**Hand-over after the visit to the community robotics club**

The club runs one-pound bouts for ten- to fourteen-year-olds. It wants a house robot that new members can drive on their first evening: a small radio-controlled wedge robot on two wheels. They need one, with no repeat order, so the yearly volume is 1.

What they asked for:

- **Mass:** the class allows 454 g. Stay under 350 g, so that the children can add things of their own.
- **Start pen:** 280 mm long and 150 mm wide. The robot waits in it switched off, with everything attached.
- **Floor:** painted plywood, indoors. The robot must turn on the spot and push with at least 1 N.
- **Opponents:** it must get under one that stands 2 mm off the floor, and bear a one-pound opponent (4.5 N) anywhere on the wedge.
- **Speed:** 0.1 to 0.25 m/s. Anything faster ends up in the wall.
- **Abuse:** children will hold a wheel at full stick. Nothing may break. No sharp cut edges.
- **Running time:** half an hour on one battery.
- **Safety:** one pull by hand must cut drives and radio. It must stop if the signal is lost.

What it must take, because they own it:

- 9 V alkaline blocks, 6LR61: 48.5 x 26.5 x 17.5 mm, studs 12.7 mm apart, changed without tools.
- A two-channel 27 MHz receiver: 41 x 25 x 13.5 mm, 5 V, 15 mA, wire aerial, pulses of 1 to 2 ms, three-pin plugs at 2.54 mm.

**Money:** 400 euros for materials, bought parts and outside work.

**Our side:** the usual general prototype shop. We mill, turn, weld, mould, print and do sheet work, and have casters, platers, board assemblers and hobby wholesalers within reach.

# The design

**An edge that lies on the floor**

The wedge has to get under an opponent that stands 2 mm up, so the front support comes first. A ball caster rolls easily, but a wedge this flat has no room for one near its tip. With the plate falling about 4 degrees, a caster 10 mm high fits only some 70 mm ahead of the axle. The centre of gravity lies there too, so the robot would rock on it. I let the front edge itself be the third support.

The price is drag. Moments about the axle put about 0.88 N on an edge 215 mm ahead. Bare metal on plywood, at a friction of 0.4, resists a spin with 0.88 x 0.4 x 215 = 76 N mm. The tyres carry the other 1.8 N at 48 mm from the middle, and with a grip of 0.7 they give 60 N mm. The robot would not turn. A strip of PTFE tape, 0.25 mm thick, brings the drag down to 28 N mm.

The plate is frame, skid and blade in one: 1.2 mm aluminium 5052, 238 mm long, 72 g. Steel of that size would weigh 210 g and bring the robot to about 413 g, over the 350. A 4.5 N opponent at mid-span, taking the whole 215 mm as the span, gives 4.5 x 215 / 4 = 242 N mm. On a section 101 mm wide that is 10 MPa, with about 0.9 mm of sag where the floor is 7.5 mm below. The front edge gets a 15 degree bevel that begins about 0.9 mm above the floor, tape included.

The blade is 101 mm wide. Wheels outside a plate of that width would need 2 x (50.5 + 2 + 24) = 153 mm, and the pen has 150. So the plate narrows to 68 mm between the wheels, and the tyres measure 120 mm over their outer faces.

The pen's length lets me lay everything in one layer and one file: gearbox, drivers, battery, receiver. The heavy wheels and motors stay near the axle, where their weight gives grip.

**Slow, and no stripped teeth**

With 400 euros and one robot, nothing can have a tool of its own. Gears, tyres and motors are stock hobby parts. The motors are 130 size, 12,300 rpm at 3 V. Stock gears of module 0.5 give 38/8 and then 42/12 either two or three times. Two steps make 58:1 and 0.6 m/s on a 55 mm tyre, far too fast. Three make 203.7:1, 60 rpm and 0.17 m/s.

The first pair is a pinion and a crown gear, so the motors can lie lengthwise, flat to flat, 0.1 mm apart. The other gears run on two lines 13.5 mm apart: the wheel axles, and one 3.5 mm countershaft for both sides.

A wheel needs most torque if the whole opponent sits above it. At a grip of 1.0 that is (0.9 + 4.5) x 27.5 = 149 N mm. The motor's 3.5 mN m at stall would give 0.46 N m at the wheel, taking 65% efficiency. That puts 44 N on a tooth of the final gear, and a child holding the wheel would strip it. So the driver limits the current to 0.78 A, which leaves 0.15 N m. With the limit 8% high, the tooth sees 0.164 / 0.0105 = 15.6 N. I estimate 48 MPa in bending and 58 MPa in the root's round, against acetal's yield of 65. That is enough only if the 65% holds: at 73% the root's round reaches yield. So the train's efficiency must be measured before release, and the current limit lowered if it is higher.

Each wheel sits on a 3 mm hexagon axle in two brass eyelets, 18 mm apart. If one wheel takes the whole opponent, 5.4 N acts 26 mm outside the outer eyelet: 140 N mm, or 50 MPa in the steel. The final gear drives through its own hexagon bore and through a brass hub with a set screw on a flat of the axle.

**A housing for one robot**

A mould for the housing would swallow the budget several times over. I print it in PA12 powder, as a centre frame between two shells, and the rims likewise. Powder printing allows bosses, blind seats and a sprung motor hook in one piece, but its holes are not good enough for press fits. Every eyelet and shaft seat is therefore printed 0.2 mm under its reamer, and the rim's hexagon socket 0.2 mm under its broach.

Two pegs under the frame enter a hole and a slot in the plate and set the gearbox square. Two M3 screws through the shells' lugs hold it. At the rear, two spare axle rows carry eyelets, kept in by four spacers.

**Nine volts for three-volt motors**

Dropping 9 V to 3 V in a resistor would take the full motor current from the block, about 0.25 A per side when the tyres slip. Chopping at a duty of 0.4 takes about 0.1 A. A plain ready-made speed controller has no limit at 0.78 A, so each motor gets its own small board with a bridge chip that does. The boards stand on edge just ahead of the motors, with their heat sinks inward, on a foam pad. Tape stays run from them to the plate.

The battery snap is the switch. Clipped on, it closes both poles; pulled off, it cuts drives and radio. Its two leads branch to the drivers at two splices. The block can push about 5 A into a short ahead of the drivers' own fuses, so a 1 A fuse is soldered into the red lead, about 13 mm from the snap. The motors draw most when they still turn at the current limit and full duty, about 2 x 0.78 x 0.4 = 0.62 A through it. A three-wire ribbon runs from each driver to the receiver and also brings it 5 V. The crown gears are mirrored, so the motors must turn opposite ways for the same pulse. The left motor and board lie half a turn from the right ones, and the left motor leads cross before their plug.

**Putting it together**

Eyelets and countershaft are pressed in first, and the spacers are set with a drop of epoxy. Each side is then stacked from the middle outward: crown gear, motor, axle, gears, hub. Grease goes on, and the shell closes the side with three screws. The gearbox is screwed to the plate, and the wheels are pressed on against a 1 mm web between the axles. Drivers, receiver and battery follow. One strip of masking tape holds battery and receiver. To change a motor, I peel off the stays, pull the plugs, unscrew the gearbox and spring the hook aside.

**Against the brief**

- Mass under 350 g: met, about 275 g by estimate.
- Pen of 280 x 150 mm: met, 241 mm long, and about 130 mm wide with the open snap hanging past the right edge.
- Turning on the spot: to be tested; on paper 60 against 28 N mm. With an opponent on the very edge it will not turn.
- Push of 1 N: 1.8 x 0.7 less 0.13 N of drag is 1.1 N; to be tested. An opponent on the edge adds drag and brings it below 1 N. Curing that takes (1 + 0.15 x 5.4) / 0.7 - 1.8 = 0.8 N more on the tyres, some 80 g over the axle, which makes about 355 g, too near the 350 to judge by an estimate; turning there takes 0.15 x 5.4 x 215 / (0.7 x 48) - 1.8 = 3.4 N more, some 345 g, and that is far over. So I ask the club: must it push 1 N, and turn, with an opponent's whole weight on the edge? The model carries no added weight.
- Getting under 2 mm: met, the bevel begins at 0.9 mm.
- Bearing 4.5 N: met for the plate, at 10 MPa against a yield of about 160, and the axles, at 50 MPa against more than 300. An opponent that climbs past the bare 22 mm of blade rests on the receiver and its plugs; to be tested.
- Speed: to be tested. With the duty held at 0.4 it comes to about 0.22 m/s on a fresh block and 0.16 on one spent to 7 V, but the program that holds it is not written yet.
- Held wheel: to be tested. A steady stall stays below acetal's yield by a thin margin at the tooth root, if the train gives no more than 65%; the jolt of a sudden stop and the heat in the motor are not worked out, and must be before release.
- No sharp edges: met. The plate's outline is broken 0.2 mm on both faces, but grinding the bevel takes that away over some 2 mm at each end. A file puts two flats there, 0.2 mm deep, one along the side and one across the corner; where they meet on the 1 mm round, 0.2 - (1 - cos 22.5°) = 0.12 mm still comes off. The heat sinks' sawn ends are filed 0.2 mm too, before they are anodised.
- Half an hour: 0.55 Ah at about 0.25 A is two hours by the label, but a block gives much less at that current; to be tested.
- Battery change without tools: met, by peeling the tape.
- The club's receiver: met for size and plugs, drawn at 41 x 25 x 13.5 mm with three pins at 2.54 mm; reading its 1 to 2 ms pulses waits for the controllers' program.
- One pull cuts everything: met for the circuit; whether the tape holds the battery against the pull is to be tested.
- Stop on lost signal: to be tested. The controllers' program is specified but not written.
- 400 euros: not costed; parts, prints and boards must be priced before anything is ordered. Stock gears, tyres and motors, printed housing and rims, and a laser-cut plate serve it.

Some weak spots stay open. The drivers' controllers, regulators and fuses are named, but neither drawn nor in the parts list yet; both must be done before the boards are ordered. The snap and the first 13 mm of the red lead lie before its fuse and are unprotected: the fuse must move up to the snap's tab, and the joint there be sleeved. The ribbons loop openly over the battery, and there is no cover; one has to be drawn before the first bout. The tape under the edge will wear and need replacing, so spare strips must go with the robot.

design.py (build123d, millimetres) builds the pieces and their assembly, and ends with product, the parts list, where each made piece names the folder of its shop programs. Its other words: bodies: what moves as one, the first standing still; joins: how the copies of a body hold; joints: a tree, each at 0 in the pose drawn; flexible: thin and springy; couples: gears, screws, belts and cables; rolls: how it runs on the floor; cables: drawn only; order: each copy with the way it comes from, and how far; show: about six seconds of the product at work; along: threaded on before the wire is fixed; carries: the load of its use; yearly: how many are made in a year; spec: the ratings, loads, sizes and flows of such a product; drives: what moves each axis; tolerances: datums, sizes and fits that matter, by piece. Part 1 of 2:

FILE: design.py
"""Radio-controlled two-wheeled wedge robot: one aluminium sheet, a twin-motor gearbox, two drivers, a 9 V battery."""

import math

from build123d import *


# Chassis frame: origin on the middle of the axle, x to the right, y forward along the sheet, z up from the sheet.
# Gearbox pieces are drawn with z along the axle, outward from the middle, x forward and y up.

ON_BASE = (Align.CENTER, Align.CENTER, Align.MIN)

# Chassis sheet
SHEET_T = 1.2
SHEET_REAR, SHEET_FRONT = -23, 215
SHEET_WIDE, SHEET_NARROW = 101, 68
NOTCH_Y, SHEET_CORNER = 29.5, 1
BLADE_ANGLE, BLADE_LAND = 15, 0.6  # bevel of the pushing edge
EDGE_BREAK = 0.2  # on both faces, all round, and at the bevel's foot and ends; also on the heat sinks' sawn ends
SKID_SIZE = (99, 12, 0.25)  # PTFE tape under the pushing edge: in a spin it drags with 28 N mm, and the tyres give 60
LUG_X, LUG_Y, LUG_HOLE = 25.8, 7.5, 3.4  # the gearbox is screwed on by two lugs
PEGS, PEG_D, PEG_L, PEG_HOLE, PEG_SLOT_L = (-6, 34), 2, 1.1, 2.3, 3.3  # two pegs set the gearbox in a hole and a slot
WASHER_SIZE = (3.2, 7, 0.5)  # ISO 7089 M3
NUT_FLATS, NUT_H, NUT_FLANGE, NUT_FLANGE_T = 5.5, 3.7, 8, 0.8  # DIN 6923 M3

# Stock gears of hobby gearboxes, module 0.5: 38/8 x 42/12 x 42/12 x 42/12 = 203.7
MODULE, PRESSURE_ANGLE, THINNING = 0.5, 20, 0.05
PINION_TEETH, CROWN_TEETH, SMALL_TEETH, LARGE_TEETH = 8, 38, 12, 42
PINION_SHIFT, SPUR_SHIFT = 0.5, 0.4
PINION_TIP, SMALL_TIP, LARGE_TIP = 5.3, 7.3, 21.7
SMALL_ROOT, LARGE_ROOT = 0.05, 0.15  # height of the round between two teeth
CENTRES = MODULE * (SMALL_TEETH + LARGE_TEETH) / 2
GEAR_FACE, FINAL_FACE, GEAR_BORE, LEAD_IN = 2.1, 2.3, 3.65, 0.3
RECESS_IN, RECESS_OUT, RECESS_DEPTH = 11, 17, 0.4
STEP_L, CROWN_L = 6.8, 7.6
PINION_L, PINION_END, PINION_BORE = 5.8, 0.8, 1.98  # the press puts 30 MPa in its wall; its closed end stops on the motor's shaft
CROWN_D, CROWN_RING, CROWN_BACK, CROWN_WEB, CROWN_EDGE = 20.4, 1, 1.65, 1.3, 0.8
CROWN_TOOTH_ROOT, CROWN_TOOTH_TIP, CROWN_TOOTH_H = 1.1, 0.3, 1.15
POCKET_FLOOR, POCKET_TOP, POCKET_WALL, POCKET_PLAY, POCKET_GAP = 1.5, 4.2, 1.1, 0.1, 3.6
CROWN_AT, FIRST_AT, SECOND_AT, FINAL_AT = 3.1, 6.4, 10.8, 13.4

# Shafts: 3 mm hexagon, across flats, the standard of hobby wheels
AXLE_FLATS, AXLE_L, AXLE_AT = 3, 50, 0.6
AXLE_WEB = 1  # between the two axles, which stop on it
SHAFT_END_D, WHEEL_TURN = 2.7, 60
COUNTERSHAFT_D, COUNTERSHAFT_L = 3.5, 41.2  # pressed into the centre frame
HUB_FLATS, HUB_L, HUB_BORE, HUB_SCREW_AT = 10, 5, 3.6, 2.5  # one diameter of thread for the set screw
HUB_FACE_D, HUB_CHAMFER = 9.8, 0.5
SET_SCREW_D, SET_SCREW_L = 3, 4
EYELET_D, EYELET_BORE, EYELET_L, EYELET_FLANGE, EYELET_T = 4, 3.6, 4, 6, 0.3
PRESS, SEAT_LEAD, END_PLAY, GUIDE_PLAY = 0.05, 0.4, 0.3, 0.2
REAMED_PRESS, REAM_STOCK = 0.03, 0.2  # seats and wheel sockets are drawn as printed, so much under their reamers and broach
H7 = 0.012  # the band of a reamed seat
UNREAMED = 1.7  # the end of a blind seat lies beyond the reamer, and is printed at full size

# Housing, printed in nylon powder: heights from the axle, widths from the middle
BOX_HALF_H = 11.5
WALL_IN, WALL_OUT, MIDDLE_WALL = 20.4, 22, 1.05
SEAM = 7.6
NECK_IN, NECK_OUT, SIDE_OUT = 14.8, 16.4, 17.9
SHOULDER_FROM, SHOULDER_TO = 19, 22.2
HOOD_FROM, BULKHEAD, MOTOR_AT, HOOD_TO = 21.5, 29.6, 31, 39
HOOD_IN, HOOD_FLAT, SIDE_HALF_H = 10.2, 11, 7.9
DECK_UNDER, DECK_TOP, WINDOW_STEP = 9.1, 10.4, 6.5
FRONT_WINDOW, REAR_WINDOW = (2.6, 13.5), (5.9, 16.3)
ROW_H, LOBE_R, BOSS_D = 8.1, 3.4, 6.2
LOW_ROW, MID_ROW, TIE_ROW = (-10.9, -ROW_H), (-13.6, 0), (-11.8, ROW_H)
SPARE_ROWS = [LOW_ROW, MID_ROW]
AXLE_HOLE, COUNTER_HOLE = (0, 0), (CENTRES, 0)
SCREW_Y = 26.3
FRONT_SCREWS = [(SCREW_Y, ROW_H), (SCREW_Y, -ROW_H)]
SCREW_D, SCREW_L = 3, 15  # the front screws' tips stay 2.8 apart
SCREW_CLEAR, SCREW_PILOT, HEAD_ROOM = 3.3, 2.4, 3.1
TIE_SEAM, TIE_PAD, TIE_PAD_SIZE = 12.3, 19, 4.6
ROW_INNER, ROW_OUTER, BOSS_OUT, AXLE_BOSS_D = 5.6, 16.5, 24.5, 7
AXLE_BOSS_IN, COUNTER_BOSS_OUT, COUNTER_FLOOR = 5.9, 18, 20.9
THRUST_D, THRUST_AT = 2, (CENTRES + 8.4, 0)  # a pad behind the crown gear's mesh keeps it from tipping away
INNER_BOSS_D = 5.8  # clears the crown gear by 0.4
NOSE_HOLE, SEAT_D = 6.3, 20.4
RIB_T, RIB_PITCH, RIB_COUNT, GUIDE_H = 1, 2.45, 3, 3.8
ARM_END, ARM_HALF_H = 49, 5.5
HOOK_FROM, HOOK_UNDER, HOOK_TOP, HOOK_H, HOOK_T, HOOK_BARB = 46.5, 18.3, 19.7, 7, 1.6, 0.8
LUG_T, LUG_BASE, LUG_R, LUG_SLOT, LUG_SLOT_L = 2, 11, 3.6, 3.3, 4.6
SPACER_D, SPACER_PIN_D, SPACER_PIN_L, SPACER_POCKET, SPACER_WEB = 4.6, 3.3, 3.5, (7.4, 2.2), 1.4
SPACER_L = ROW_OUTER - ROW_INNER - 2 * EYELET_T - END_PLAY

# Motor: 130 frame
MOTOR_D, MOTOR_FLATS, MOTOR_L, CAN_L, CAN_T = 20.1, 15.1, 25, 20.2, 0.6
NOSE_D, NOSE_L, TAIL_D, TAIL_L = 6.15, 1.7, 10, 2.3
MOTOR_SHAFT_D, MOTOR_SHAFT_OUT, MOTOR_SHAFT_L = 2, 9.4, 37.5
KNURL_D, KNURL_L, KNURL_RIDGES = 2.06, 4, 12  # fine ridges that bite into the pinion
KEY_W, KEY_L = 3, 1.6
CAP_GROOVE, CAP_EDGE, CAN_VENT_D, CAN_VENT_AT = (1.2, 0.6), 0.5, 1.5, 2.5
CORE_D, CORE_FROM, CORE_L, COMMUTATOR_D, COMMUTATOR_AT = 13, 5, 8.5, 3.2, 22.5
MAGNET_BORE, MAGNET_W, MAGNET_FROM, MAGNET_L = 13.8, 12, 3, 12.5
TAB_FROM, TAB_TO, TAB_W, TAB_T = 4.2, 8, 1.8, 0.3

# Wheel: a stock sports tyre of 55 x 24 on a printed rim
TYRE_D, TYRE_W, TYRE_WALL, TYRE_AT = 55, 24, 2.4, 48
TREAD_W, TREAD_CROWN, TYRE_SHOULDER = 21.8, 0.4, 1.8
TREAD_BLOCKS, TREAD_DEPTH, SIPE_W = 48, 0.7, 0.7
GROOVES = [(0.8, 0.6), (3.7, 0.7), (7.4, 0.7)]  # from the middle, width
SIPES = [(2.25, 3.1, 24, 0.8), (5.55, 3.8, 14, 1.3), (9.8, 4.8, 3, 1.4)]  # from the middle, length, slant, lead
RIM_D, RIM_BORE, RIM_W, RIM_GRIP = 42.4, 39.4, 23.2, 0.9
LIP_STEP, LIP_W = 0.3, 1.5
BAND_D, BAND_W = 43.8, 18  # keeps the tyre's beads apart
DISC_FROM, DISC_T, SPOKES, SPOKE_W, WINDOW_IN, WINDOW_OUT = 8, 1.8, 6, 4.5, 15, 35
WHEEL_HUB_D, WHEEL_HUB_AT, VENT_D = 6.2, 32.8, 2
SOCKET_BROACH, SOCKET_GRIP, SOCKET_PLAY, SOCKET_LEAD, CHIP_ROOM = 2.96, 4.5, 0.3, 1.5, 1  # broached tight near its floor, free toward its mouth

# Drivers: boards on edge, parts inward; each board ends under its heat sink
PAD_T, PAD_SIZE, PAD_CORNER = 2, (35.6, 21), 1
BOARD_L, BOARD_H, BOARD_T, BOARD_CORNER, BOARD_AT = 22, 18, 1.6, 1, 59.5
BOARD_NOSE = (5, 2.5)  # its front corners are cut off
BULK_D, BULK_L, BULK_PITCH, BULK_HOLE = 5, 11, 2, 0.8
BULK_AT = [(3.5, 6), (3.5, -6)]
PIN_PITCH = 2.54  # radio plugs: three pins at 2.54 mm
WIRE_ROW, WIRE_PITCH, WIRE_HOLE = 20.3, 2.1, 0.8  # the leads lie flat under the heat sink, and are soldered into a row of holes
PORT_SIZE, PORT_AT, PORT_OFFSET, PORT_PITCH, PORT_HOLE = (3.5, 4.5, 4.5), 3, 0.45, 1.5, 0.7  # the motor's socket, JST ZH
PORT_WALL, PORT_KEY, PORT_DEPTH, PLUG_OUT = 0.5, 1.2, 3.5, 1.2
CHIP_X, CHIP_SIZE, CHIP_PINS, CHIP_SPAN = 12.4, (3.9, 4.9, 1.6), 1.27, 6  # HSOP-8
THERMAL_SIZE = (4, 5, 0.5)
SINK_L, SINK_DEPTH, SINK_BASE, FINS, FIN_T = 15, 13, 2.5, 7, 1.1

# Stays of double-sided tape, their feet tucked under: a tent on the left, a rolled edge on the right
STAY_FOOT, STAY_CLEAR = 18.2, 15.2  # both pass over the motors' hooks
TENT_HEIGHTS = (STAY_CLEAR, 8, 0)
TENT_EDGES = {49.5: (20, 20.5, 21.5), 72: (19.7, 22.6, 29.3)}  # how far out its rear and its front edge lie at those heights
ROLL_FROM, ROLL_TO, ROLL_TOP, ROLL_W, ROLL_R, ROLL_BORE = 37, 70, 19, 3.4, 1.3, 1

# Supply and radio
BATTERY_L, BATTERY_W, BATTERY_H, BATTERY_BODY = 48.5, 26.5, 17.5, 45.2  # IEC 6LR61
STUD_PITCH, STUD_D, SOCKET_D = 12.7, 5.75, 8.4
JACKET_RIM, JACKET_STEP, PETALS, PETAL_GAP = 1, 0.5, 6, 0.5  # the jacket's rolled ends; the slit minus stud
BATTERY_END, BATTERY_AT = 20, 126
SNAP_SIZE, SNAP_TAB, SNAP_STUD_L = (25, 12, 1.8), (10.5, 4.4), 2.6  # its studs are those of IEC 6LR61
SNAP_AT, SNAP_LEAN = (59.7, 97.5, 6), (31, 31, 47)  # unclipped, it hangs on its leads past the sheet's right edge
RECEIVER_SIZE, RECEIVER_AT = (41, 25, 13.5), (-1.5, 168.5)
PLUG_SIZE, PLUG_X, PLUG_ROWS, PLUG_DEPTH = (7.8, 2.6, 14), -14, (-1.5, 1.5), 5  # standard servo plug
TAPE_W, TAPE_T, TAPE_TAIL, TAPE_SLOPE, TAPE_KNEE = 19, 0.2, 12, 16, 9
WIRE_D, MOTOR_WIRE_D, AERIAL_D = 1.2, 0.8, 1
SPLICE_D, SPLICE_L, SPLICE_AT, SPLICE_Z, LOOP_AT = 3.2, 7, 89, (0, -4), 103.5  # plus and minus branch to both drivers
FUSE_D, FUSE_L, FUSE_END = 3.2, 12, 2.5  # over its sleeve, which takes in so much of the lead at each end
FUSE_AT, FUSE_WAY = (40.6, 94.9, 3.95), (-10, -7.8, 5.3)  # in the red lead, close to the snap

# The front edge lies on the floor, on its tape
SHEET_UNDER = BOX_HALF_H + SHEET_T + SKID_SIZE[2]
TILT = math.degrees(math.asin(TYRE_D / 2 / math.hypot(SHEET_FRONT, SHEET_UNDER)) - math.atan2(SHEET_UNDER, SHEET_FRONT))
BLADE_BEVELS = [(BLADE_LAND, BLADE_ANGLE), (BLADE_LAND - EDGE_BREAK, 45)]  # height of the foot, angle
HUB_AT = FINAL_AT + POCKET_FLOOR
HOOK_AT = MOTOR_AT + MOTOR_L + END_PLAY
BOARD_Z = PAD_T + BOARD_H / 2 - BOX_HALF_H
SINK_AT = BOARD_T + CHIP_SIZE[2] + THERMAL_SIZE[2]
SINK_X = BOARD_L - SINK_L / 2
SUPPLY_PADS, RADIO_PADS = [[(WIRE_ROW, k * WIRE_PITCH) for k in places] for places in ((2, 1), (-2, -1, 0))]  # plus, minus; ground, 5 V, signal
MOTOR_PADS = [(PORT_AT, k * PORT_PITCH / 2) for k in (-1, 1)]
EYELET_REAMER, COUNTER_REAMER = EYELET_D - REAMED_PRESS, COUNTERSHAFT_D - REAMED_PRESS
SOCKET_FLOOR = AXLE_AT + AXLE_L - TYRE_AT
GRIP_FROM, GRIP_TO = SOCKET_FLOOR - CHIP_ROOM - SOCKET_GRIP, SOCKET_FLOOR - CHIP_ROOM


def level(z):
    return Plane.XY.offset(z)


def polar(radius, angle):
    return radius * math.cos(angle), radius * math.sin(angle)


def plan_prism(points, height=40):
    """An outline (forward, outward) of the gearbox, drawn through its height."""
    with BuildPart() as slab:
        with BuildSketch(Plane.XZ):
            Polygon(*points, align=None)
        extrude(amount=height / 2, both=True)
    return slab.part


def prism(sketch, start, end):
    """A sketch drawn from one level to another."""
    with BuildPart() as slab:
        extrude(sketch.faces(), abs(end - start), dir=(0, 0, 1))
    return Pos(0, 0, min(start, end)) * slab.part


def gear_outline(teeth, shift, tip_d, turn=0, root=SMALL_ROOT):
    """Involute teeth with rounded roots, the first at the angle turn."""
    alpha, pitch_r = math.radians(PRESSURE_ANGLE), MODULE * teeth / 2
    base_r, root_r, tip_r = pitch_r * math.cos(alpha), pitch_r - MODULE * (1.25 - shift), tip_d / 2
    thickness = MODULE * (math.pi / 2 + 2 * shift * math.tan(alpha)) - THINNING

    def half(radius):
        roll = math.acos(min(1, base_r / radius))
        return thickness / (2 * pitch_r) + math.tan(alpha) - alpha - math.tan(roll) + roll

    foot = max(base_r, root_r + 2 * root)
    flank = [root_r + root, foot, (foot + tip_r) / 2, tip_r]
    with BuildSketch() as outline:
        with BuildLine():
            for k in range(teeth):
                middle, pitch = math.radians(turn) + k * math.tau / teeth, math.tau / teeth
                rising = [polar(r, middle - half(r)) for r in flank]
                falling = [polar(r, middle + half(r)) for r in flank]
                Line(*rising[:2])
                ThreePointArc(*rising[1:])
                ThreePointArc(rising[-1], polar(tip_r, middle), falling[-1])
                ThreePointArc(*falling[:0:-1])
                Line(*falling[1::-1])
                ThreePointArc(falling[0], polar(root_r, middle + pitch / 2), polar(flank[0], middle + pitch - half(flank[0])))
        make_face()
    return outline.sketch


def rings(part, diameter):
    """The circular edges of that diameter."""
    return part.edges().filter_by(GeomType.CIRCLE).filter_by(lambda e: abs(2 * e.radius - diameter) < 1e-3)


def sheet_corners():
    """Anticlockwise from the right rear corner."""
    side = [(SHEET_NARROW / 2, SHEET_REAR), (SHEET_NARROW / 2, NOTCH_Y), (SHEET_WIDE / 2, NOTCH_Y), (SHEET_WIDE / 2, SHEET_FRONT)]
    return side + [(-x, y) for x, y in side[::-1]]


def make_chassis_sheet():
    with BuildPart() as sheet:
        with BuildSketch() as blank:
            Polygon(*sheet_corners(), align=None)
            fillet(blank.vertices(), SHEET_CORNER)
            with Locations((LUG_X, LUG_Y), (-LUG_X, LUG_Y)):
                Circle(LUG_HOLE / 2, mode=Mode.SUBTRACT)
            with Locations((0, PEGS[0])):
                Circle(PEG_HOLE / 2, mode=Mode.SUBTRACT)
            with Locations((0, PEGS[1])):
                SlotOverall(PEG_SLOT_L, PEG_HOLE, rotation=90, mode=Mode.SUBTRACT)
        extrude(amount=SHEET_T)
        chamfer([edge for face in sheet.faces().filter_by(Plane.XY) for edge in face.outer_wire().edges()], EDGE_BREAK)
        with BuildSketch(Plane.YZ):
            for foot, angle in BLADE_BEVELS:
                run = (SHEET_T - foot) / math.tan(math.radians(angle))
                Polygon((SHEET_FRONT, foot), (SHEET_FRONT, SHEET_T), (SHEET_FRONT - run, SHEET_T), align=None)
        extrude(amount=SHEET_WIDE / 2, both=True, mode=Mode.SUBTRACT)
        rise = math.tan(math.radians(BLADE_ANGLE))
        for side in (1, -1):  # the bevel's ends are filed to two flats, along the side and across the corner
            for x, y in (polar(1, 0), polar(1, math.pi / 4)):
                back = SHEET_CORNER * (1 - y)
                edge = (side * (SHEET_WIDE / 2 - SHEET_CORNER * (1 - x)), SHEET_FRONT - back, BLADE_LAND + back * rise - EDGE_BREAK)
                with BuildSketch(Plane(origin=edge, z_dir=(side * x, y + rise, 1))):
                    Rectangle(4 * SHEET_CORNER, 4 * SHEET_CORNER)
                extrude(amount=SHEET_T, mode=Mode.SUBTRACT)
    return sheet.part


def housing_outline():
    """The gearbox from the side: three lobes at the rear, square at the hood's end."""
    with BuildSketch() as outline:
        Polygon(LOW_ROW, (HOOD_TO, -ROW_H), (HOOD_TO, ROW_H), TIE_ROW, MID_ROW, align=None)
        offset(amount=LOBE_R)
        split(bisect_by=Plane.YZ.offset(HOOD_TO), keep=Keep.BOTTOM)
    return outline.sketch


def gear_room(floor):
    """The room for gears and pinion between the seam and a wall at floor."""
    outside, under = BOX_HALF_H + 2, MID_ROW[0] - 2 * LOBE_R
    with BuildPart() as room:
        with BuildSketch(mode=Mode.PRIVATE) as mouth:
            Polygon((under, -outside), (HOOD_FROM, -outside), (HOOD_FROM, -HOOD_IN), (BULKHEAD, -HOOD_IN), (BULKHEAD, HOOD_IN),
                    (HOOD_FROM, HOOD_IN), (HOOD_FROM, outside), (under, outside), align=None)
            for y, z in FRONT_SCREWS:
                with Locations((y + BOSS_D / 2, math.copysign(ROW_H + BOSS_D / 2, z))):
                    RectangleRounded(2 * BOSS_D - 0.4, 2 * BOSS_D, BOSS_D / 2, mode=Mode.SUBTRACT)
        add(prism(mouth.sketch, SEAM, floor))
    return room.part


def deck(wall, hand):
    """The deck over the gears, from a wall to the stepped edge of its window; hand is 0 for the centre frame, 1 for a shell."""
    rear, front, edge = TIE_ROW[0], HOOD_FROM + 1, (REAR_WINDOW[hand], FRONT_WINDOW[hand])
    corners = [(rear, wall), (rear, edge[0]), (WINDOW_STEP, edge[0]), (WINDOW_STEP, edge[1]), (front, edge[1]), (front, wall)]
    return Pos(0, (DECK_UNDER + DECK_TOP) / 2) * plan_prism(corners, DECK_TOP - DECK_UNDER)


def hood_shoulders():
    """What is cut from the hood's two outer corners."""
    with BuildPart() as shoulders:
        with BuildSketch(Plane.YZ.offset(MOTOR_AT)):
            Polygon((SIDE_HALF_H, NECK_OUT), (BOX_HALF_H, HOOD_FLAT), (BOX_HALF_H, NECK_OUT), align=None)
            mirror(about=Plane.YZ)
        extrude(amount=HOOK_FROM - MOTOR_AT)
    return shoulders.part


def motor_seat(depth):
    """The motor's round seat in the hood, from the seam to depth."""
    with BuildPart() as cradle:
        with Locations((MOTOR_AT, 0, (SEAM + depth) / 2)):
            Box(MOTOR_L, 2 * BOX_HALF_H, abs(depth - SEAM), align=(Align.MIN, Align.CENTER, Align.CENTER))
        with Locations((MOTOR_AT, 0, SEAM)):
            Cylinder(SEAT_D / 2, 2 * MOTOR_L, rotation=(0, 90, 0), mode=Mode.INTERSECT)
    return cradle.part


def seat(reamer, depth, blind):
    """Down from a boss's face: a lead-in, then the bore with its stock for that reamer."""
    bore = (reamer - REAM_STOCK) / 2
    with BuildPart() as hole:
        with BuildSketch(Plane.XZ):
            Polygon((0, 0), (0, -depth), (bore, -depth), (bore, -SEAT_LEAD), (reamer / 2 + LEAD_IN, 0), align=None)
        revolve(axis=Axis.Z)
        if blind:
            with Locations((0, 0, -depth)):
                Cylinder(reamer / 2, UNREAMED, align=ON_BASE)
    return hole.part


def make_right_shell():
    rear, front = MID_ROW[0] - 2 * LOBE_R, HOOK_AT + HOOK_T
    wall = WALL_OUT - WALL_IN
    outside = plan_prism([(rear, 0), (front, 0), (front, NECK_OUT), (SHOULDER_TO, NECK_OUT), (SHOULDER_FROM, WALL_OUT), (rear, WALL_OUT)])
    inside = plan_prism([(rear, 0), (front, 0), (front, NECK_IN), (HOOD_FROM - 0.3, NECK_IN), (SHOULDER_FROM - 1, WALL_IN), (rear, WALL_IN)])
    with BuildPart() as room:
        add(gear_room(WALL_OUT))
        add(inside, mode=Mode.INTERSECT)
        add(deck(WALL_IN, 1), mode=Mode.SUBTRACT)
        with BuildSketch(level(TIE_PAD)):  # pad behind the rear screw's head
            with Locations((TIE_ROW[0] + TIE_PAD_SIZE, 0)):
                Rectangle(3 * TIE_PAD_SIZE, 3 * TIE_PAD_SIZE, align=(Align.MAX, Align.MIN))
        extrude(amount=wall, mode=Mode.SUBTRACT)
    with BuildPart() as shell:
        add(prism(housing_outline(), WALL_OUT, SEAM))
        add(outside, mode=Mode.INTERSECT)
        add(room.part, mode=Mode.SUBTRACT)

        # Hood over the motor
        add(hood_shoulders(), mode=Mode.SUBTRACT)
        add(motor_seat(NECK_OUT), mode=Mode.SUBTRACT)
        with Locations((BULKHEAD, 0, SEAM)):
            Cylinder(NOSE_HOLE / 2, 4 * NOSE_L, rotation=(0, 90, 0), mode=Mode.SUBTRACT)
        with Locations(*[(BULKHEAD + wall / 2, z, NECK_OUT) for z in (GUIDE_H, -GUIDE_H)]):  # guides on the motor's flat
            Box(HOOD_TO - BULKHEAD - wall / 2, RIB_T, NECK_OUT - SEAM - MOTOR_FLATS / 2 - GUIDE_PLAY, align=(Align.MIN, Align.CENTER, Align.MAX))

        # Side plate, sprung arm and hook
        with BuildSketch(level(NECK_OUT)):
            edge = [(SHOULDER_FROM + 1.5, ROW_H - HEAD_ROOM), (BULKHEAD, ROW_H - HEAD_ROOM), (BULKHEAD, BOX_HALF_H - 0.3), (MOTOR_AT, BOX_HALF_H - 0.3),
                    (MOTOR_AT, SIDE_HALF_H), (HOOD_TO, SIDE_HALF_H), (ARM_END, ARM_HALF_H)]
            Polygon(*[(y, -z) for y, z in edge], *edge[::-1], align=None)
        extrude(amount=SIDE_OUT - NECK_OUT)
        with Locations((HOOK_FROM, 0, SIDE_OUT)):
            Box(ARM_END - HOOK_FROM, HOOK_H, HOOK_UNDER - SIDE_OUT, align=(Align.MIN, Align.CENTER, Align.MIN))
        with Locations((HOOK_FROM, 0, HOOK_UNDER)):
            Box(front - HOOK_FROM, HOOK_H, HOOK_TOP - HOOK_UNDER, align=(Align.MIN, Align.CENTER, Align.MIN))
        with BuildSketch(level(HOOK_UNDER)):
            with Locations((HOOK_AT + HOOK_T / 2, 0)):
                Rectangle(HOOK_T, HOOK_H)
        tip = SEAM + MOTOR_FLATS / 2 - HOOK_BARB
        extrude(amount=tip - HOOK_UNDER)
        add(plan_prism([(HOOK_AT + HOOK_T / 2, tip), (front, tip), (front, tip + HOOK_BARB + 0.1)]), mode=Mode.SUBTRACT)  # lead-in
        add(plan_prism([(front, HOOK_TOP - 1), (front, HOOK_TOP), (front - 1, HOOK_TOP)]), mode=Mode.SUBTRACT)

        # Bosses, inward and outward
        for places, end in ((SPARE_ROWS, ROW_OUTER), ([TIE_ROW], TIE_SEAM), ([COUNTER_HOLE], COUNTER_BOSS_OUT)):
            with BuildSketch(level(WALL_IN)):
                with Locations(*places):
                    Circle(BOSS_D / 2)
            extrude(amount=end - WALL_IN)
        with BuildSketch(level(WALL_OUT)):
            with Locations(*SPARE_ROWS):
                Circle(BOSS_D / 2)
            Circle(AXLE_BOSS_D / 2)
        extrude(amount=BOSS_OUT - WALL_OUT)
        fillet(shell.edges().group_by(Axis.Z)[-1], LEAD_IN)
        with BuildSketch(level(WALL_IN)):  # the corner of the side wall is left open for the rear screw's head
            with Locations((TIE_ROW[0] + HEAD_ROOM, TIE_ROW[1] - HEAD_ROOM)):
                RectangleRounded(4 * HEAD_ROOM, 4 * HEAD_ROOM, HEAD_ROOM / 2, align=(Align.MAX, Align.MIN))
        extrude(amount=wall, mode=Mode.SUBTRACT)

        # Lug
        with BuildSketch(Plane.XZ.offset(BOX_HALF_H)):
            with Locations((LUG_Y, LUG_X)):
                Circle(LUG_R)
                corner = polar(LUG_R, math.radians(25))
                Polygon((-LUG_BASE / 2, WALL_OUT - LUG_X), (LUG_BASE / 2, WALL_OUT - LUG_X), corner, (-corner[0], corner[1]), align=None)
                SlotOverall(LUG_SLOT_L, LUG_SLOT, rotation=90, mode=Mode.SUBTRACT)
        extrude(amount=-LUG_T)

        # Holes
        seats = [*[(EYELET_REAMER, place, ROW_OUTER, BOSS_OUT) for place in SPARE_ROWS], (EYELET_REAMER, AXLE_HOLE, WALL_IN, BOSS_OUT),
                 (EYELET_BORE, COUNTER_HOLE, COUNTER_BOSS_OUT, COUNTER_FLOOR)]
        for reamer, place, mouth, end in seats:
            with Locations((*place, mouth)):
                add(seat(reamer, end - mouth, blind=end < BOSS_OUT), rotation=(180, 0, 0), mode=Mode.SUBTRACT)
        with Locations(*FRONT_SCREWS, TIE_ROW):
            Cylinder(SCREW_CLEAR / 2, WALL_IN, align=ON_BASE, mode=Mode.SUBTRACT)
    return shell.part


def make_left_shell():
    with BuildPart() as shell:
        add(mirror(make_right_shell(), Plane.XY, mode=Mode.PRIVATE))
    return shell.part


def make_centre_frame():
    with BuildPart() as frame:
        add(prism(housing_outline(), 0, SEAM))
        add(gear_room(MIDDLE_WALL), mode=Mode.SUBTRACT)
        add(deck(MIDDLE_WALL, 0))

        # Ribbed half of the motor's seat
        add(motor_seat(0), mode=Mode.SUBTRACT)
        with BuildSketch(mode=Mode.PRIVATE) as pockets:
            with Locations(*[(HOOD_TO - RIB_T - k * RIB_PITCH, 0) for k in range(RIB_COUNT)]):
                Rectangle(RIB_PITCH - RIB_T, 2 * HOOD_IN + 0.1, align=(Align.MAX, Align.CENTER))
        add(prism(pockets.sketch, SEAM, MIDDLE_WALL), mode=Mode.SUBTRACT)
        with Locations((BULKHEAD, 0, SEAM)):
            Cylinder(NOSE_HOLE / 2, 4 * NOSE_L, rotation=(0, 90, 0), mode=Mode.SUBTRACT)

        for places, diameter, end in ((SPARE_ROWS, BOSS_D, ROW_INNER), ([TIE_ROW], BOSS_D, TIE_SEAM),
                                      ([AXLE_HOLE], INNER_BOSS_D, AXLE_BOSS_IN), ([COUNTER_HOLE], BOSS_D, CROWN_AT), ([THRUST_AT], THRUST_D, CROWN_AT)):
            with BuildSketch(level(MIDDLE_WALL)):
                with Locations(*places):
                    Circle(diameter / 2)
            extrude(amount=end - MIDDLE_WALL)
        seats = [*[(EYELET_REAMER, place, ROW_INNER, 0) for place in SPARE_ROWS], (EYELET_REAMER, AXLE_HOLE, AXLE_BOSS_IN, AXLE_WEB / 2),
                 (COUNTER_REAMER, COUNTER_HOLE, CROWN_AT, 0)]
        for reamer, place, mouth, floor in seats:
            with Locations((*place, mouth)):
                add(seat(reamer, mouth - floor, blind=floor > 0), mode=Mode.SUBTRACT)
        with Locations(*FRONT_SCREWS, TIE_ROW):
            Cylinder(SCREW_PILOT / 2, TIE_SEAM, align=ON_BASE, mode=Mode.SUBTRACT)
        mirror(about=Plane.XY)

        # Pegs into the sheet
        with BuildSketch(Plane.XZ.offset(BOX_HALF_H - PEG_L)):
            with Locations(*[(y, 0) for y in PEGS]):
                Circle(PEG_D / 2)
        extrude(amount=2 * PEG_L)
        chamfer(frame.edges().group_by(Axis.Y)[0], LEAD_IN)
    return frame.part


def make_rear_spacer():
    with BuildPart() as spacer:
        Cylinder(SPACER_PIN_D / 2, SPACER_L + 2 * SPACER_PIN_L)
        chamfer(spacer.edges().filter_by(GeomType.CIRCLE), LEAD_IN)
        Cylinder(SPACER_D / 2, SPACER_L)
        for side in (1, -1):
            with BuildSketch(Plane.YZ.offset(side * SPACER_WEB / 2)):
                Rectangle(*SPACER_POCKET[::-1])
            extrude(amount=side * SPACER_D / 2, mode=Mode.SUBTRACT)
    return spacer.part


def make_gear_hub():
    corner = HUB_FLATS / math.sqrt(3)
    with BuildPart() as hub:
        with BuildSketch():
            RegularPolygon(corner, 6)
        extrude(amount=HUB_L)
        with BuildSketch(Plane.XZ):
            face, bore = HUB_FACE_D / 2, HUB_BORE / 2
            Polygon((bore + LEAD_IN, 0), (face, 0), (face + 1, HUB_CHAMFER), (face + 1, HUB_L - HUB_CHAMFER), (face, HUB_L), (bore + LEAD_IN, HUB_L),
                    (bore, HUB_L - LEAD_IN), (bore, LEAD_IN), align=None)
        revolve(axis=Axis.Z, mode=Mode.INTERSECT)
        with Locations((0, 0, HUB_SCREW_AT)):
            Cylinder(SET_SCREW_D / 2, HUB_FLATS, rotation=(-90, 0, 0), align=ON_BASE, mode=Mode.SUBTRACT)
    return hub.part


def make_axle():
    with BuildPart() as axle:
        Cylinder(AXLE_FLATS, AXLE_L, align=ON_BASE)
        chamfer(axle.edges().filter_by(GeomType.CIRCLE), AXLE_FLATS - SHAFT_END_D / 2)
        with BuildSketch():
            RegularPolygon(AXLE_FLATS / 2, 6, major_radius=False)
        extrude(amount=AXLE_L, mode=Mode.INTERSECT)
    return axle.part


def make_countershaft():
    with BuildPart() as shaft:
        Cylinder(COUNTERSHAFT_D / 2, COUNTERSHAFT_L, align=ON_BASE)
        chamfer(shaft.edges().filter_by(GeomType.CIRCLE), (COUNTERSHAFT_D - SHAFT_END_D) / 2)
    return shaft.part


def make_rim():
    half, bed, band, bore, hub = RIM_W / 2, RIM_D / 2, BAND_D / 2, RIM_BORE / 2, WHEEL_HUB_D / 2
    hub_end, disc_to = WHEEL_HUB_AT - TYRE_AT, DISC_FROM + DISC_T
    with BuildPart() as rim:
        with BuildSketch(Plane.XZ) as section:
            Polygon((VENT_D / 2, hub_end), (hub, hub_end), (hub, DISC_FROM - 2), (hub + 2, DISC_FROM), (bore, DISC_FROM), (bore, LIP_W - half),
                    (bore + LIP_STEP, LIP_W - LIP_STEP - half), (bore + LIP_STEP, -half), (bed, -half), (bed, -BAND_W / 2), (band, -BAND_W / 2),
                    (band, BAND_W / 2), (bed, BAND_W / 2), (bed, half), (bore, half), (bore - 0.5, disc_to),
                    (hub + 0.7, disc_to), (hub + 0.2, half), (hub - 1, half), (hub - 1.3, DISC_FROM - 2), (VENT_D / 2, DISC_FROM - 2), align=None)
            fillet(section.vertices().filter_by(lambda v: abs(abs(v.Y) - half) < 1e-3 and v.X > bore - 1), 0.4)
        revolve(axis=Axis.Z)
        with BuildSketch(level(DISC_FROM)) as windows:
            Circle(WINDOW_OUT / 2)
            Circle(WINDOW_IN / 2, mode=Mode.SUBTRACT)
            with PolarLocations(WINDOW_OUT / 4, SPOKES):
                Rectangle(WINDOW_OUT / 2 + 2, SPOKE_W, mode=Mode.SUBTRACT)
            fillet(windows.vertices(), 1)
        extrude(amount=DISC_T, mode=Mode.SUBTRACT)
        tight, free = SOCKET_BROACH, AXLE_FLATS + SOCKET_PLAY
        for flats, z in ((free, SOCKET_FLOOR), (tight, GRIP_TO), (tight, GRIP_FROM), (free, GRIP_FROM - SOCKET_LEAD), (free, hub_end)):
            with BuildSketch(level(z)):  # socket for the 3 mm hexagon axle
                RegularPolygon(flats / 2, 6, major_radius=False)
        loft(ruled=True, mode=Mode.SUBTRACT)
        with BuildSketch(level(GRIP_FROM)):  # stock for the broach
            RegularPolygon(free / 2, 6, major_radius=False)
            RegularPolygon((tight - REAM_STOCK) / 2, 6, major_radius=False, mode=Mode.SUBTRACT)
        extrude(amount=SOCKET_GRIP)
        with Locations((0, 0, hub_end)):
            Cone(AXLE_FLATS / 2 + 0.6, AXLE_FLATS / 2, 0.6, align=ON_BASE, mode=Mode.SUBTRACT)
    return rim.part


def board_corners():
    """Anticlockwise from the rear."""
    back, down = BOARD_NOSE
    side = [(0, -BOARD_H / 2), (BOARD_L - back, -BOARD_H / 2), (BOARD_L, down - BOARD_H / 2)]
    return side + [(x, -y) for x, y in side[::-1]]


def board_outline():
    with BuildSketch() as outline:
        Polygon(*board_corners(), align=None)
        fillet(outline.vertices(), BOARD_CORNER)
    return outline.sketch


def make_driver_board():
    with BuildPart() as board:
        with BuildSketch():
            add(board_outline())
            for places, hole in ((SUPPLY_PADS + RADIO_PADS, WIRE_HOLE), (MOTOR_PADS, PORT_HOLE)):
                with Locations(*places):
                    Circle(hole / 2, mode=Mode.SUBTRACT)
            with Locations(*BULK_AT):
                with GridLocations(BULK_PITCH, 0, 2, 1):
                    Circle(BULK_HOLE / 2, mode=Mode.SUBTRACT)
        extrude(amount=BOARD_T)
    return board.part


def sink_section():
    """Corners of the heat sink's extruded section: across the fins, and up from the base."""
    pitch, corners = (SINK_L - FIN_T) / (FINS - 1), [(-SINK_L / 2, 0), (SINK_L / 2, 0)]
    for k in range(FINS):
        x = SINK_L / 2 - k * pitch
        corners += [(x, SINK_BASE), (x, SINK_DEPTH), (x - FIN_T, SINK_DEPTH), (x - FIN_T, SINK_BASE)]
    return corners[:2] + corners[3:-1]


def make_heat_sink():
    with BuildPart() as sink:
        with BuildSketch(Plane.XZ):
            Polygon(*sink_section(), align=None)
        extrude(amount=BOARD_H / 2, both=True)
        chamfer(sink.edges().group_by(Axis.Y)[0] + sink.edges().group_by(Axis.Y)[-1], EDGE_BREAK)  # the sawn ends
    return sink.part


def make_foam_pad():
    with BuildPart() as pad:
        with BuildSketch():
            RectangleRounded(*PAD_SIZE, PAD_CORNER)
        extrude(amount=PAD_T)
    return pad.part


# Bought parts


def make_motor_pinion():
    with BuildPart() as pinion:
        extrude(gear_outline(PINION_TEETH, PINION_SHIFT, PINION_TIP), PINION_L)
        Cylinder(PINION_BORE / 2, PINION_L - PINION_END, align=ON_BASE, mode=Mode.SUBTRACT)
        chamfer(rings(pinion, PINION_BORE).sort_by(Axis.Z)[0], LEAD_IN)
    return pinion.part


def make_crown_gear():
    ring = CROWN_D / 2 - CROWN_RING
    with BuildPart() as gear:
        with BuildSketch(Plane.XZ) as section:
            Polygon((0, 0), (CROWN_D / 2, 0), (CROWN_D / 2, CROWN_BACK), (ring - 0.2, CROWN_BACK), (ring - 0.5, CROWN_WEB), (0, CROWN_WEB), align=None)
            fillet(section.vertices().group_by(Axis.X)[-1].sort_by(Axis.Y)[0], CROWN_EDGE)
        revolve(axis=Axis.Z)
        with BuildPart(mode=Mode.PRIVATE) as tooth:
            with BuildSketch(Plane.YZ.offset(ring)):
                Polygon((-CROWN_TOOTH_ROOT / 2, 0), (CROWN_TOOTH_ROOT / 2, 0), (CROWN_TOOTH_TIP / 2, CROWN_TOOTH_H), (-CROWN_TOOTH_TIP / 2, CROWN_TOOTH_H), align=None)
            extrude(amount=CROWN_RING - 0.05)
        with Locations((0, 0, CROWN_BACK)):
            with PolarLocations(0, CROWN_TEETH, 180 / CROWN_TEETH):
                add(tooth.part)
        with BuildSketch(level(CROWN_WEB)):
            add(gear_outline(SMALL_TEETH, SPUR_SHIFT, SMALL_TIP, 180 / SMALL_TEETH))
        extrude(amount=CROWN_L - CROWN_WEB)
        Cylinder(GEAR_BORE / 2, CROWN_L, align=ON_BASE, mode=Mode.SUBTRACT)
        chamfer(rings(gear, GEAR_BORE).sort_by(Axis.Z)[0], LEAD_IN)
    return gear.part


def large_wheel(face, turn=0):
    """The wheel of 42 teeth, with a recess in its back."""
    with BuildPart() as wheel:
        extrude(gear_outline(LARGE_TEETH, -SPUR_SHIFT, LARGE_TIP, turn, LARGE_ROOT), face)
        with BuildSketch():
            Circle(RECESS_OUT / 2)
            Circle(RECESS_IN / 2, mode=Mode.SUBTRACT)
        extrude(amount=RECESS_DEPTH, mode=Mode.SUBTRACT)
    return wheel.part


def make_stepped_gear():
    with BuildPart() as gear:
        add(large_wheel(GEAR_FACE))
        with BuildSketch(level(GEAR_FACE)):
            add(gear_outline(SMALL_TEETH, SPUR_SHIFT, SMALL_TIP))
        extrude(amount=STEP_L - GEAR_FACE)
        Cylinder(GEAR_BORE / 2, STEP_L, align=ON_BASE, mode=Mode.SUBTRACT)
        chamfer(rings(gear, GEAR_BORE).sort_by(Axis.Z)[0], LEAD_IN)
    return gear.part


def make_final_gear():
    """Its hexagon bore lines the gap up with a flat of the axle; the set screw, started in the hub, stands proud and enters only at that gap."""
    pocket, bore = (HUB_FLATS + POCKET_PLAY) / 2, (AXLE_FLATS + POCKET_PLAY) / 2
    with BuildPart() as gear:
        add(large_wheel(FINAL_FACE, 180 / LARGE_TEETH))
        with BuildSketch(level(FINAL_FACE)):
            RegularPolygon(pocket + POCKET_WALL, 6, major_radius=False, rotation=30)
            Rectangle(HUB_FLATS, POCKET_GAP, align=(Align.MIN, Align.CENTER), mode=Mode.SUBTRACT)  # way for the set screw
        extrude(amount=POCKET_TOP - FINAL_FACE)
        for flats, mouth, end in ((pocket, POCKET_TOP, POCKET_FLOOR), (bore, 0, POCKET_FLOOR)):
            with BuildSketch(level(mouth)):
                RegularPolygon(flats, 6, major_radius=False, rotation=30)
            extrude(amount=end - mouth, mode=Mode.SUBTRACT)
            with BuildSketch(level(mouth)):
                RegularPolygon(flats + LEAD_IN, 6, major_radius=False, rotation=30)
            extrude(amount=math.copysign(LEAD_IN, end - mouth), taper=45, mode=Mode.SUBTRACT)
    return gear.part


def make_tyre():
    tread, half, bead = TYRE_D / 2, TYRE_W / 2, (RIM_D - RIM_GRIP) / 2
    with BuildPart() as tyre:
        with BuildSketch(Plane.XZ) as section:
            inner, lining = tread - TYRE_WALL, TREAD_W / 2 - TYRE_WALL + 0.2
            side = [(inner, lining), (bead + 1.2, BAND_W / 2 + 0.3), (bead, BAND_W / 2), (bead, RIM_W / 2 - 0.3), (bead + 1.2, half), (tread - TREAD_CROWN, TREAD_W / 2)]
            with BuildLine():
                Polyline(*side[::-1], *[(r, -z) for r, z in side])
                ThreePointArc((tread - TREAD_CROWN, -TREAD_W / 2), (tread, 0), side[-1])
            make_face()
            fillet(section.vertices().group_by(Axis.X)[-1], TYRE_SHOULDER)
            fillet(section.vertices().filter_by(lambda v: abs(v.X - inner) < 1e-3), 1)
            fillet(section.vertices().filter_by(lambda v: abs(abs(v.Y) - half) < 1e-3), 1)
            for place, width in GROOVES:
                with Locations((tread, place), (tread, -place)):
                    Rectangle(2 * TREAD_DEPTH, width, mode=Mode.SUBTRACT)
        revolve(axis=Axis.Z)
        with BuildPart(mode=Mode.PRIVATE) as sipes:
            for place, length, slant, lead in SIPES:
                depth = TREAD_DEPTH - 0.1 if place < GROOVES[-1][0] else 1.7 * TREAD_DEPTH
                for side in (1, -1):
                    with Locations(Rot(0, 0, -math.degrees(side * lead / tread)) * Pos(tread, 0, side * place) * Rot(slant, 0, 0)):
                        Box(2 * depth, SIPE_W, length)
        with PolarLocations(0, TREAD_BLOCKS):
            add(sipes.part, mode=Mode.SUBTRACT)
    return tyre.part


def make_eyelet():
    with BuildPart() as eyelet:
        Cylinder(EYELET_D / 2, EYELET_L - EYELET_T, align=(Align.CENTER, Align.CENTER, Align.MAX))
        chamfer(eyelet.edges().sort_by(Axis.Z)[0], 0.1)
        Cylinder(EYELET_FLANGE / 2, EYELET_T, align=ON_BASE)
        Cylinder(EYELET_BORE / 2, 2 * EYELET_L, mode=Mode.SUBTRACT)
    return eyelet.part


def pan_screw(d, length, head_d, point_d, point_l):
    with BuildPart() as screw:
        with BuildSketch(Plane.XZ):
            with BuildLine():
                Polyline((1.6, 2.4), (0, 2.4), (0, -length), (point_d / 2, -length), (d / 2, point_l - length), (d / 2, 0), (head_d / 2, 0), (head_d / 2, 1.2))
                RadiusArc((head_d / 2, 1.2), (1.6, 2.4), -1.3)
            make_face()
        revolve(axis=Axis.Z)
        with BuildSketch(level(2.4)):
            Rectangle(3, 0.7)
            Rectangle(0.7, 3)
        extrude(amount=-1.4, mode=Mode.SUBTRACT)
    return screw.part


def make_case_screw():
    return pan_screw(SCREW_D, SCREW_L, 5.7, 0.6, 2.4)


def make_lug_screw():
    return pan_screw(3, 8, 5.6, 2.3, 0.35)


def make_lug_washer():
    bore, outside, thickness = WASHER_SIZE
    with BuildPart() as washer:
        Cylinder(outside / 2, thickness, align=ON_BASE)
        Cylinder(bore / 2, thickness, align=ON_BASE, mode=Mode.SUBTRACT)
    return washer.part


def make_lock_nut():
    """It runs on freely, and locks when the serrations under its flange bite into the sheet; they are left plain"""
    with BuildPart() as nut:
        with BuildSketch():
            RegularPolygon(NUT_FLATS / 2, 6, major_radius=False)
        extrude(amount=NUT_H)
        Cylinder(NUT_FLANGE / 2, NUT_FLANGE_T, align=ON_BASE)
        Cylinder(1.5, NUT_H, align=ON_BASE, mode=Mode.SUBTRACT)
    return nut.part


def make_skid_tape():
    with BuildPart() as tape:
        Box(*SKID_SIZE, align=(Align.CENTER, Align.MAX, Align.MAX))
    return tape.part


def make_set_screw():
    with BuildPart() as screw:
        Cylinder(SET_SCREW_D / 2, SET_SCREW_L, align=(Align.CENTER, Align.CENTER, Align.MAX))
        chamfer(screw.edges().sort_by(Axis.Z)[0], 0.35)
        with BuildSketch():
            RegularPolygon(0.75, 6, major_radius=False)
        extrude(amount=-1.2, mode=Mode.SUBTRACT)
    return screw.part


def motor_outline(inset=0):
    with BuildSketch() as outline:
        Circle(MOTOR_D / 2 - inset)
        Rectangle(MOTOR_FLATS - 2 * inset, MOTOR_D, mode=Mode.INTERSECT)
    return outline.sketch


def cap_keys():
    """The end cap's two keys, in the notches of the can."""
    with BuildPart() as keys:
        with BuildSketch(level(-CAN_L)):
            Circle(MOTOR_D / 2)
            Circle(MOTOR_D / 2 - CAN_T, mode=Mode.SUBTRACT)
            Rectangle(KEY_W, MOTOR_D, mode=Mode.INTERSECT)
        extrude(amount=KEY_L)
    return keys.part


def make_motor_can():
    with BuildPart() as can:
        extrude(motor_outline(), -CAN_L)
        chamfer(can.edges().group_by(Axis.Z)[-1], 0.5)
        with BuildSketch(level(-CAN_T)):
            add(motor_outline(CAN_T))
        extrude(amount=-CAN_L, mode=Mode.SUBTRACT)
        add(cap_keys(), mode=Mode.SUBTRACT)
        with BuildSketch(Plane.YZ):
            with Locations((0, -CAN_VENT_AT)):
                Circle(CAN_VENT_D / 2)
        extrude(amount=MOTOR_FLATS, mode=Mode.SUBTRACT)
        Cylinder(NOSE_D / 2, NOSE_L, align=ON_BASE)
        Cylinder(MOTOR_SHAFT_D / 2 + 0.02, 4 * NOSE_L, mode=Mode.SUBTRACT)
    return can.part


def make_motor_magnet():
    with BuildPart() as magnet:
        with BuildSketch(level(-MAGNET_FROM)):
            Circle(MOTOR_D / 2 - CAN_T)
            Circle(MAGNET_BORE / 2, mode=Mode.SUBTRACT)
            Rectangle(MAGNET_W, MOTOR_D, align=(Align.CENTER, Align.MIN), mode=Mode.INTERSECT)
        extrude(amount=-MAGNET_L)
    return magnet.part


def make_motor_cap():
    with BuildPart() as cap:
        with BuildSketch(level(-CAN_L)):
            add(motor_outline())
        extrude(amount=CAN_L - MOTOR_L)
        fillet(cap.edges().group_by(Axis.Z)[0].filter_by(GeomType.CIRCLE), CAP_EDGE)
        with BuildSketch(level(-CAN_L - KEY_L)):
            with Locations((0, MOTOR_D / 2), (0, -MOTOR_D / 2)):
                Rectangle(CAP_GROOVE[0], 2 * CAP_GROOVE[1])
        extrude(amount=CAN_L - MOTOR_L, mode=Mode.SUBTRACT)
        with BuildSketch(level(-CAN_L)):
            add(motor_outline(2 * CAN_T))
        extrude(amount=CAN_L - MOTOR_L + 2 * CAN_T, mode=Mode.SUBTRACT)
        add(cap_keys())
        with Locations((0, 0, -MOTOR_L)):
            Cylinder(TAIL_D / 2, TAIL_L, align=(Align.CENTER, Align.CENTER, Align.MAX))
            fillet(cap.edges().sort_by(Axis.Z)[0], CAP_EDGE)
            Cylinder(MOTOR_SHAFT_D / 2 + 0.02, 4 * TAIL_L, mode=Mode.SUBTRACT)
        with BuildSketch(level(-COMMUTATOR_AT - TAB_W / 2)):  # slots for the brushes
            with Locations((0, TAB_FROM), (0, -TAB_FROM)):
                Rectangle(MOTOR_FLATS, TAB_T, align=(Align.MIN, Align.CENTER))
        extrude(amount=TAB_W, mode=Mode.SUBTRACT)
    return cap.part


def make_motor_brush():
    """One strip from the solder tab outside to the commutator."""
    flat, touch = MOTOR_FLATS / 2, COMMUTATOR_D / 2 + 0.02
    low, high = TAB_FROM - TAB_T / 2, TAB_FROM + TAB_T / 2
    with BuildPart() as brush:
        with BuildSketch():
            Polygon((-1.5, touch), (1.5, touch), (5, low), (flat + TAB_T, low), (flat + TAB_T, TAB_TO), (flat, TAB_TO), (flat, high),
                    (4.9, high), (1.4, touch + TAB_T), (-1.5, touch + TAB_T), align=None)
        extrude(amount=TAB_W / 2, both=True)
    return brush.part


def make_motor_rotor():
    with BuildPart() as rotor:
        with Locations((0, 0, MOTOR_SHAFT_OUT)):
            Cylinder(MOTOR_SHAFT_D / 2, MOTOR_SHAFT_L, align=(Align.CENTER, Align.CENTER, Align.MAX))
        with BuildSketch(level(MOTOR_SHAFT_OUT - 0.5)):  # straight knurl
            with PolarLocations(KNURL_D / 2 - 0.2, KNURL_RIDGES):
                Polygon((0, -0.2), (0.2, 0), (0, 0.2), align=None)
        extrude(amount=-KNURL_L)
        with BuildSketch(level(-CORE_FROM)):  # three pole shoes
            Circle(CORE_D / 2)
            Circle(CORE_D / 2 - 1, mode=Mode.SUBTRACT)
            with PolarLocations(CORE_D / 2, 3, 60):
                Rectangle(4, 1.6, mode=Mode.SUBTRACT)
            with PolarLocations(CORE_D / 4, 3):
                Rectangle(CORE_D / 2 - 0.8, 2)
        extrude(amount=-CORE_L)
        with BuildSketch(level(2 - CORE_FROM)):  # windings
            with PolarLocations(CORE_D / 4, 3):
                RectangleRounded(3.2, 5, 1)
        extrude(amount=-CORE_L - 4)
        with Locations((0, 0, -CAN_T - 0.1)):  # thrust sleeve
            Cylinder(COMMUTATOR_D / 2, CORE_FROM, align=(Align.CENTER, Align.CENTER, Align.MAX))
        with Locations((0, 0, 2 * CAN_T + 0.1 - MOTOR_L)):
            Cylinder(COMMUTATOR_D / 2, MOTOR_L / 2, align=ON_BASE)
    return rotor.part


def make_bridge_chip():
    with BuildPart() as chip:
        Box(*CHIP_SIZE, align=ON_BASE)
        with GridLocations(0, CHIP_PINS, 1, 4):
            Box(CHIP_SPAN, 0.4, 0.2, align=ON_BASE)
    return chip.part


def make_motor_socket():
    """Top entry, two pins; they stand at the origin."""
    depth, width, height = PORT_SIZE
    with BuildPart() as socket:
        with Locations((PORT_OFFSET, 0)):
            Box(*PORT_SIZE, align=ON_BASE)
        with BuildSketch(level(height)):
            with Locations((PORT_OFFSET, 0)):
                Rectangle(depth - 2 * PORT_WALL, width - 2 * PORT_WALL)
                Rectangle(depth, PORT_KEY + 0.2, align=(Align.MAX, Align.CENTER))  # keyway
        extrude(amount=-PORT_DEPTH, mode=Mode.SUBTRACT)
        with GridLocations(0, PORT_PITCH, 1, 2):
            Cylinder(0.25, BOARD_T, align=(Align.CENTER, Align.CENTER, Align.MAX))
    return socket.part

def make_motor_plug():
    """With its key and a flange to pull it by; the socket's mouth lies at the origin."""
    depth, width, _ = PORT_SIZE
    with BuildPart() as plug:
        with BuildSketch():
            Rectangle(depth - 2 * PORT_WALL, width - 2 * PORT_WALL + PRESS)
            Rectangle(depth / 2, PORT_KEY, align=(Align.MAX, Align.CENTER))
        extrude(amount=-PORT_DEPTH)
        Box(depth, width, PLUG_OUT, align=ON_BASE)
        with Locations((0, 0, PLUG_OUT)):
            with GridLocations(0, PORT_PITCH, 1, 2):
                Box(PORT_PITCH - 0.5, PORT_PITCH - 0.5, 2 * PLUG_OUT, mode=Mode.SUBTRACT)
    return plug.part


def make_splice():
    with BuildPart() as splice:
        Cylinder(SPLICE_D / 2, SPLICE_L, align=ON_BASE)
        Cylinder(WIRE_D + 0.05, SPLICE_L, align=ON_BASE, mode=Mode.SUBTRACT)
    return splice.part


def make_fuse():
    """Wire-ended, in a sleeve that also covers the ends of the lead."""
    with BuildPart() as fuse:
        Cylinder(FUSE_D / 2, FUSE_L)
        with Locations((0, 0, FUSE_L / 2), (0, 0, -FUSE_L / 2)):
            Cylinder(WIRE_D / 2 + 0.2, 2 * FUSE_END, mode=Mode.SUBTRACT)
    return fuse.part


def make_thermal_tape():
    with BuildPart() as tape:
        Box(*THERMAL_SIZE, align=ON_BASE)
    return tape.part


def make_bulk_capacitor():
    with BuildPart() as capacitor:
        Cylinder(BULK_D / 2, BULK_L, align=ON_BASE)
        fillet(capacitor.edges().sort_by(Axis.Z)[-1], 0.5)
        with GridLocations(BULK_PITCH, 0, 2, 1):
            Cylinder(0.3, BOARD_T, align=(Align.CENTER, Align.CENTER, Align.MAX))
    return capacitor.part


def make_battery():
    plate = BATTERY_BODY - JACKET_STEP
    stud_l = BATTERY_L - plate
    with BuildPart() as battery:
        with BuildSketch():
            RectangleRounded(BATTERY_W, BATTERY_H, 2)
        extrude(amount=BATTERY_BODY)
        fillet(battery.edges().group_by(Axis.Z)[0] + battery.edges().group_by(Axis.Z)[-1], JACKET_STEP)
        with BuildSketch(level(0), level(plate)):
            RectangleRounded(BATTERY_W - 2 * JACKET_RIM, BATTERY_H - 2 * JACKET_RIM, 2 - JACKET_RIM)
        extrude(amount=JACKET_STEP, mode=Mode.SUBTRACT)
        with Locations((STUD_PITCH / 2, 0, plate)):
            Cylinder(STUD_D / 2, stud_l, align=ON_BASE)
        with Locations((-STUD_PITCH / 2, 0, plate)):
            Cylinder(SOCKET_D / 2, stud_l, align=ON_BASE)
            Cylinder(STUD_D / 2, stud_l, align=ON_BASE, mode=Mode.SUBTRACT)
        with BuildSketch(level(BATTERY_L)):
            with Locations((-STUD_PITCH / 2, 0)):
                with PolarLocations(SOCKET_D / 2, PETALS, 30):
                    Rectangle(SOCKET_D / 2, PETAL_GAP)
        extrude(amount=-stud_l / 2, mode=Mode.SUBTRACT)
    return battery.part


def make_battery_snap():
    """A vinyl cover with a tab for the leads on its long side; the studs point down.
    Seen from the cover's back with the tab up, the plus socket is on the left: on the battery, the tab stands away from the sheet."""
    down = (Align.CENTER, Align.CENTER, Align.MAX)
    length, width, thickness = SNAP_SIZE
    with BuildPart() as snap:
        with BuildSketch():
            SlotOverall(length, width)
            Rectangle(SNAP_TAB[0], width / 2 + SNAP_TAB[1], align=(Align.CENTER, Align.MIN))
        extrude(amount=thickness)
        chamfer(snap.edges().group_by(Axis.Z)[-1], LEAD_IN)
        with Locations((STUD_PITCH / 2, 0)):
            Cylinder(STUD_D / 2, SNAP_STUD_L, align=down)
        with Locations((-STUD_PITCH / 2, 0)):
            Cylinder(SOCKET_D / 2, SNAP_STUD_L, align=down)
            Cylinder(STUD_D / 2, SNAP_STUD_L, align=down, mode=Mode.SUBTRACT)
    return snap.part


def make_receiver():
    with BuildPart() as receiver:
        Box(*RECEIVER_SIZE, align=ON_BASE)
        fillet(receiver.edges().filter_by(Axis.Z), 1.5)
        chamfer(receiver.edges().group_by(Axis.Z)[-1], 0.5)
        with Locations(*[(PLUG_X, y, RECEIVER_SIZE[2] - PLUG_DEPTH) for y in PLUG_ROWS]):
            Box(PLUG_SIZE[0] - PRESS, *PLUG_SIZE[1:], align=ON_BASE, mode=Mode.SUBTRACT)
    return receiver.part


def make_radio_plug():
    with BuildPart() as plug:
        Box(*PLUG_SIZE, align=ON_BASE)
        with Locations((0, 0, PLUG_SIZE[2] - 3)):
            with GridLocations(PIN_PITCH, 0, 3, 1):
                Box(1.6, 1.6, 3, align=ON_BASE, mode=Mode.SUBTRACT)
    return plug.part


def make_masking_tape():
    """From the sheet up the battery, over the receiver and down to the sheet again."""
    near, far = BATTERY_AT, RECEIVER_AT[1] + RECEIVER_SIZE[1] / 2
    lid, t = PAD_T + RECEIVER_SIZE[2], TAPE_T
    under = [(near - TAPE_SLOPE - TAPE_TAIL, 0), (near - TAPE_SLOPE, 0), (near, TAPE_KNEE), (near, BATTERY_H - 1), (near + 1, BATTERY_H),
             (near + BATTERY_W, BATTERY_H), (far - RECEIVER_SIZE[1] + 2, lid), (far, lid), (far, 0), (far + TAPE_TAIL, 0)]
    outward = [(0, t), (0, t), (-t, t / 2), (-t, t / 2), (-t / 2, t), (0, t), (0, t), (t, t), (t, t), (0, t)]
    over = [(y + dy, z + dz) for (y, z), (dy, dz) in zip(under, outward)]
    with BuildPart() as tape:
        with BuildSketch(Plane.YZ):
            Polygon(*under, *over[::-1], align=None)
        extrude(amount=TAPE_W / 2, both=True)
    return tape.part


def make_right_stay_tape():
    """Its upper end is rolled up, and sticks to the driver and the gearbox; the rest runs down to the sheet."""
    outer, middle = SIDE_OUT + ROLL_W, (SIDE_OUT + ROLL_W / 2, (ROLL_TOP + STAY_CLEAR) / 2)
    with BuildPart() as tape:
        with BuildSketch(Plane.XZ.offset(-ROLL_TO)):
            with Locations(middle):
                RectangleRounded(ROLL_W, ROLL_TOP - STAY_CLEAR, ROLL_R)
                Circle(ROLL_BORE / 2, mode=Mode.SUBTRACT)
            Polygon((STAY_FOOT, 0), (outer, 0), (outer, middle[1]), (outer - TAPE_T, middle[1]), (outer - TAPE_T, TAPE_T), (STAY_FOOT, TAPE_T), align=None)
        extrude(amount=ROLL_TO - ROLL_FROM)
    return tape.part


def make_left_stay_tape():
    """From the driver's top edge out and down to the sheet, wider at the front."""
    t, top, face = TAPE_T, PAD_T + BOARD_H, SIDE_OUT - BOARD_T
    with BuildPart() as tape:
        for y, outs in TENT_EDGES.items():
            *slope, (toe, _) = zip(outs, TENT_HEIGHTS)
            under = [(face, top), (SIDE_OUT, top), *slope, (toe - t, t), (STAY_FOOT, t)]
            over = [(face, top + t), (SIDE_OUT + t, top + t), *[(x + t, z + t / 2) for x, z in slope], (toe + t, 0), (STAY_FOOT, 0)]
            with BuildSketch(Plane.XZ.offset(-y)):
                Polygon(*[(-x, z) for x, z in over + under[::-1]], align=None)
        loft(ruled=True)
    return tape.part


# Places. A side is 1 for the right and -1 for the left.
SIDES = (1, -1)
CHASSIS = Pos(0, 0, TYRE_D / 2) * Rot(-TILT, 0, 0)
DECK = CHASSIS * Pos(0, 0, -BOX_HALF_H)
GEARBOX = CHASSIS * Plane.YZ.location
BATTERY = DECK * Pos(BATTERY_END, BATTERY_AT + BATTERY_W / 2, BATTERY_H / 2) * Rot(0, 180, 0) * Plane.YZ.location
RECEIVER = DECK * Pos(*RECEIVER_AT, PAD_T)
SNAP = Pos(*SNAP_AT) * Rot(*SNAP_LEAN)
SPLICES = [CHASSIS * Pos(0, SPLICE_AT, z) * Rot(-90, 0, 0) for z in SPLICE_Z]
FUSE = CHASSIS * Plane(origin=FUSE_AT, z_dir=FUSE_WAY).location
FLIP = Rot(180, 0, 0)


def across(side, place, out, turn=0):
    """On a line across the gearbox, out from the middle, with z pointing outward."""
    return GEARBOX * Pos(*place, side * out) * (Pos() if side > 0 else FLIP) * Rot(0, 0, side * turn)
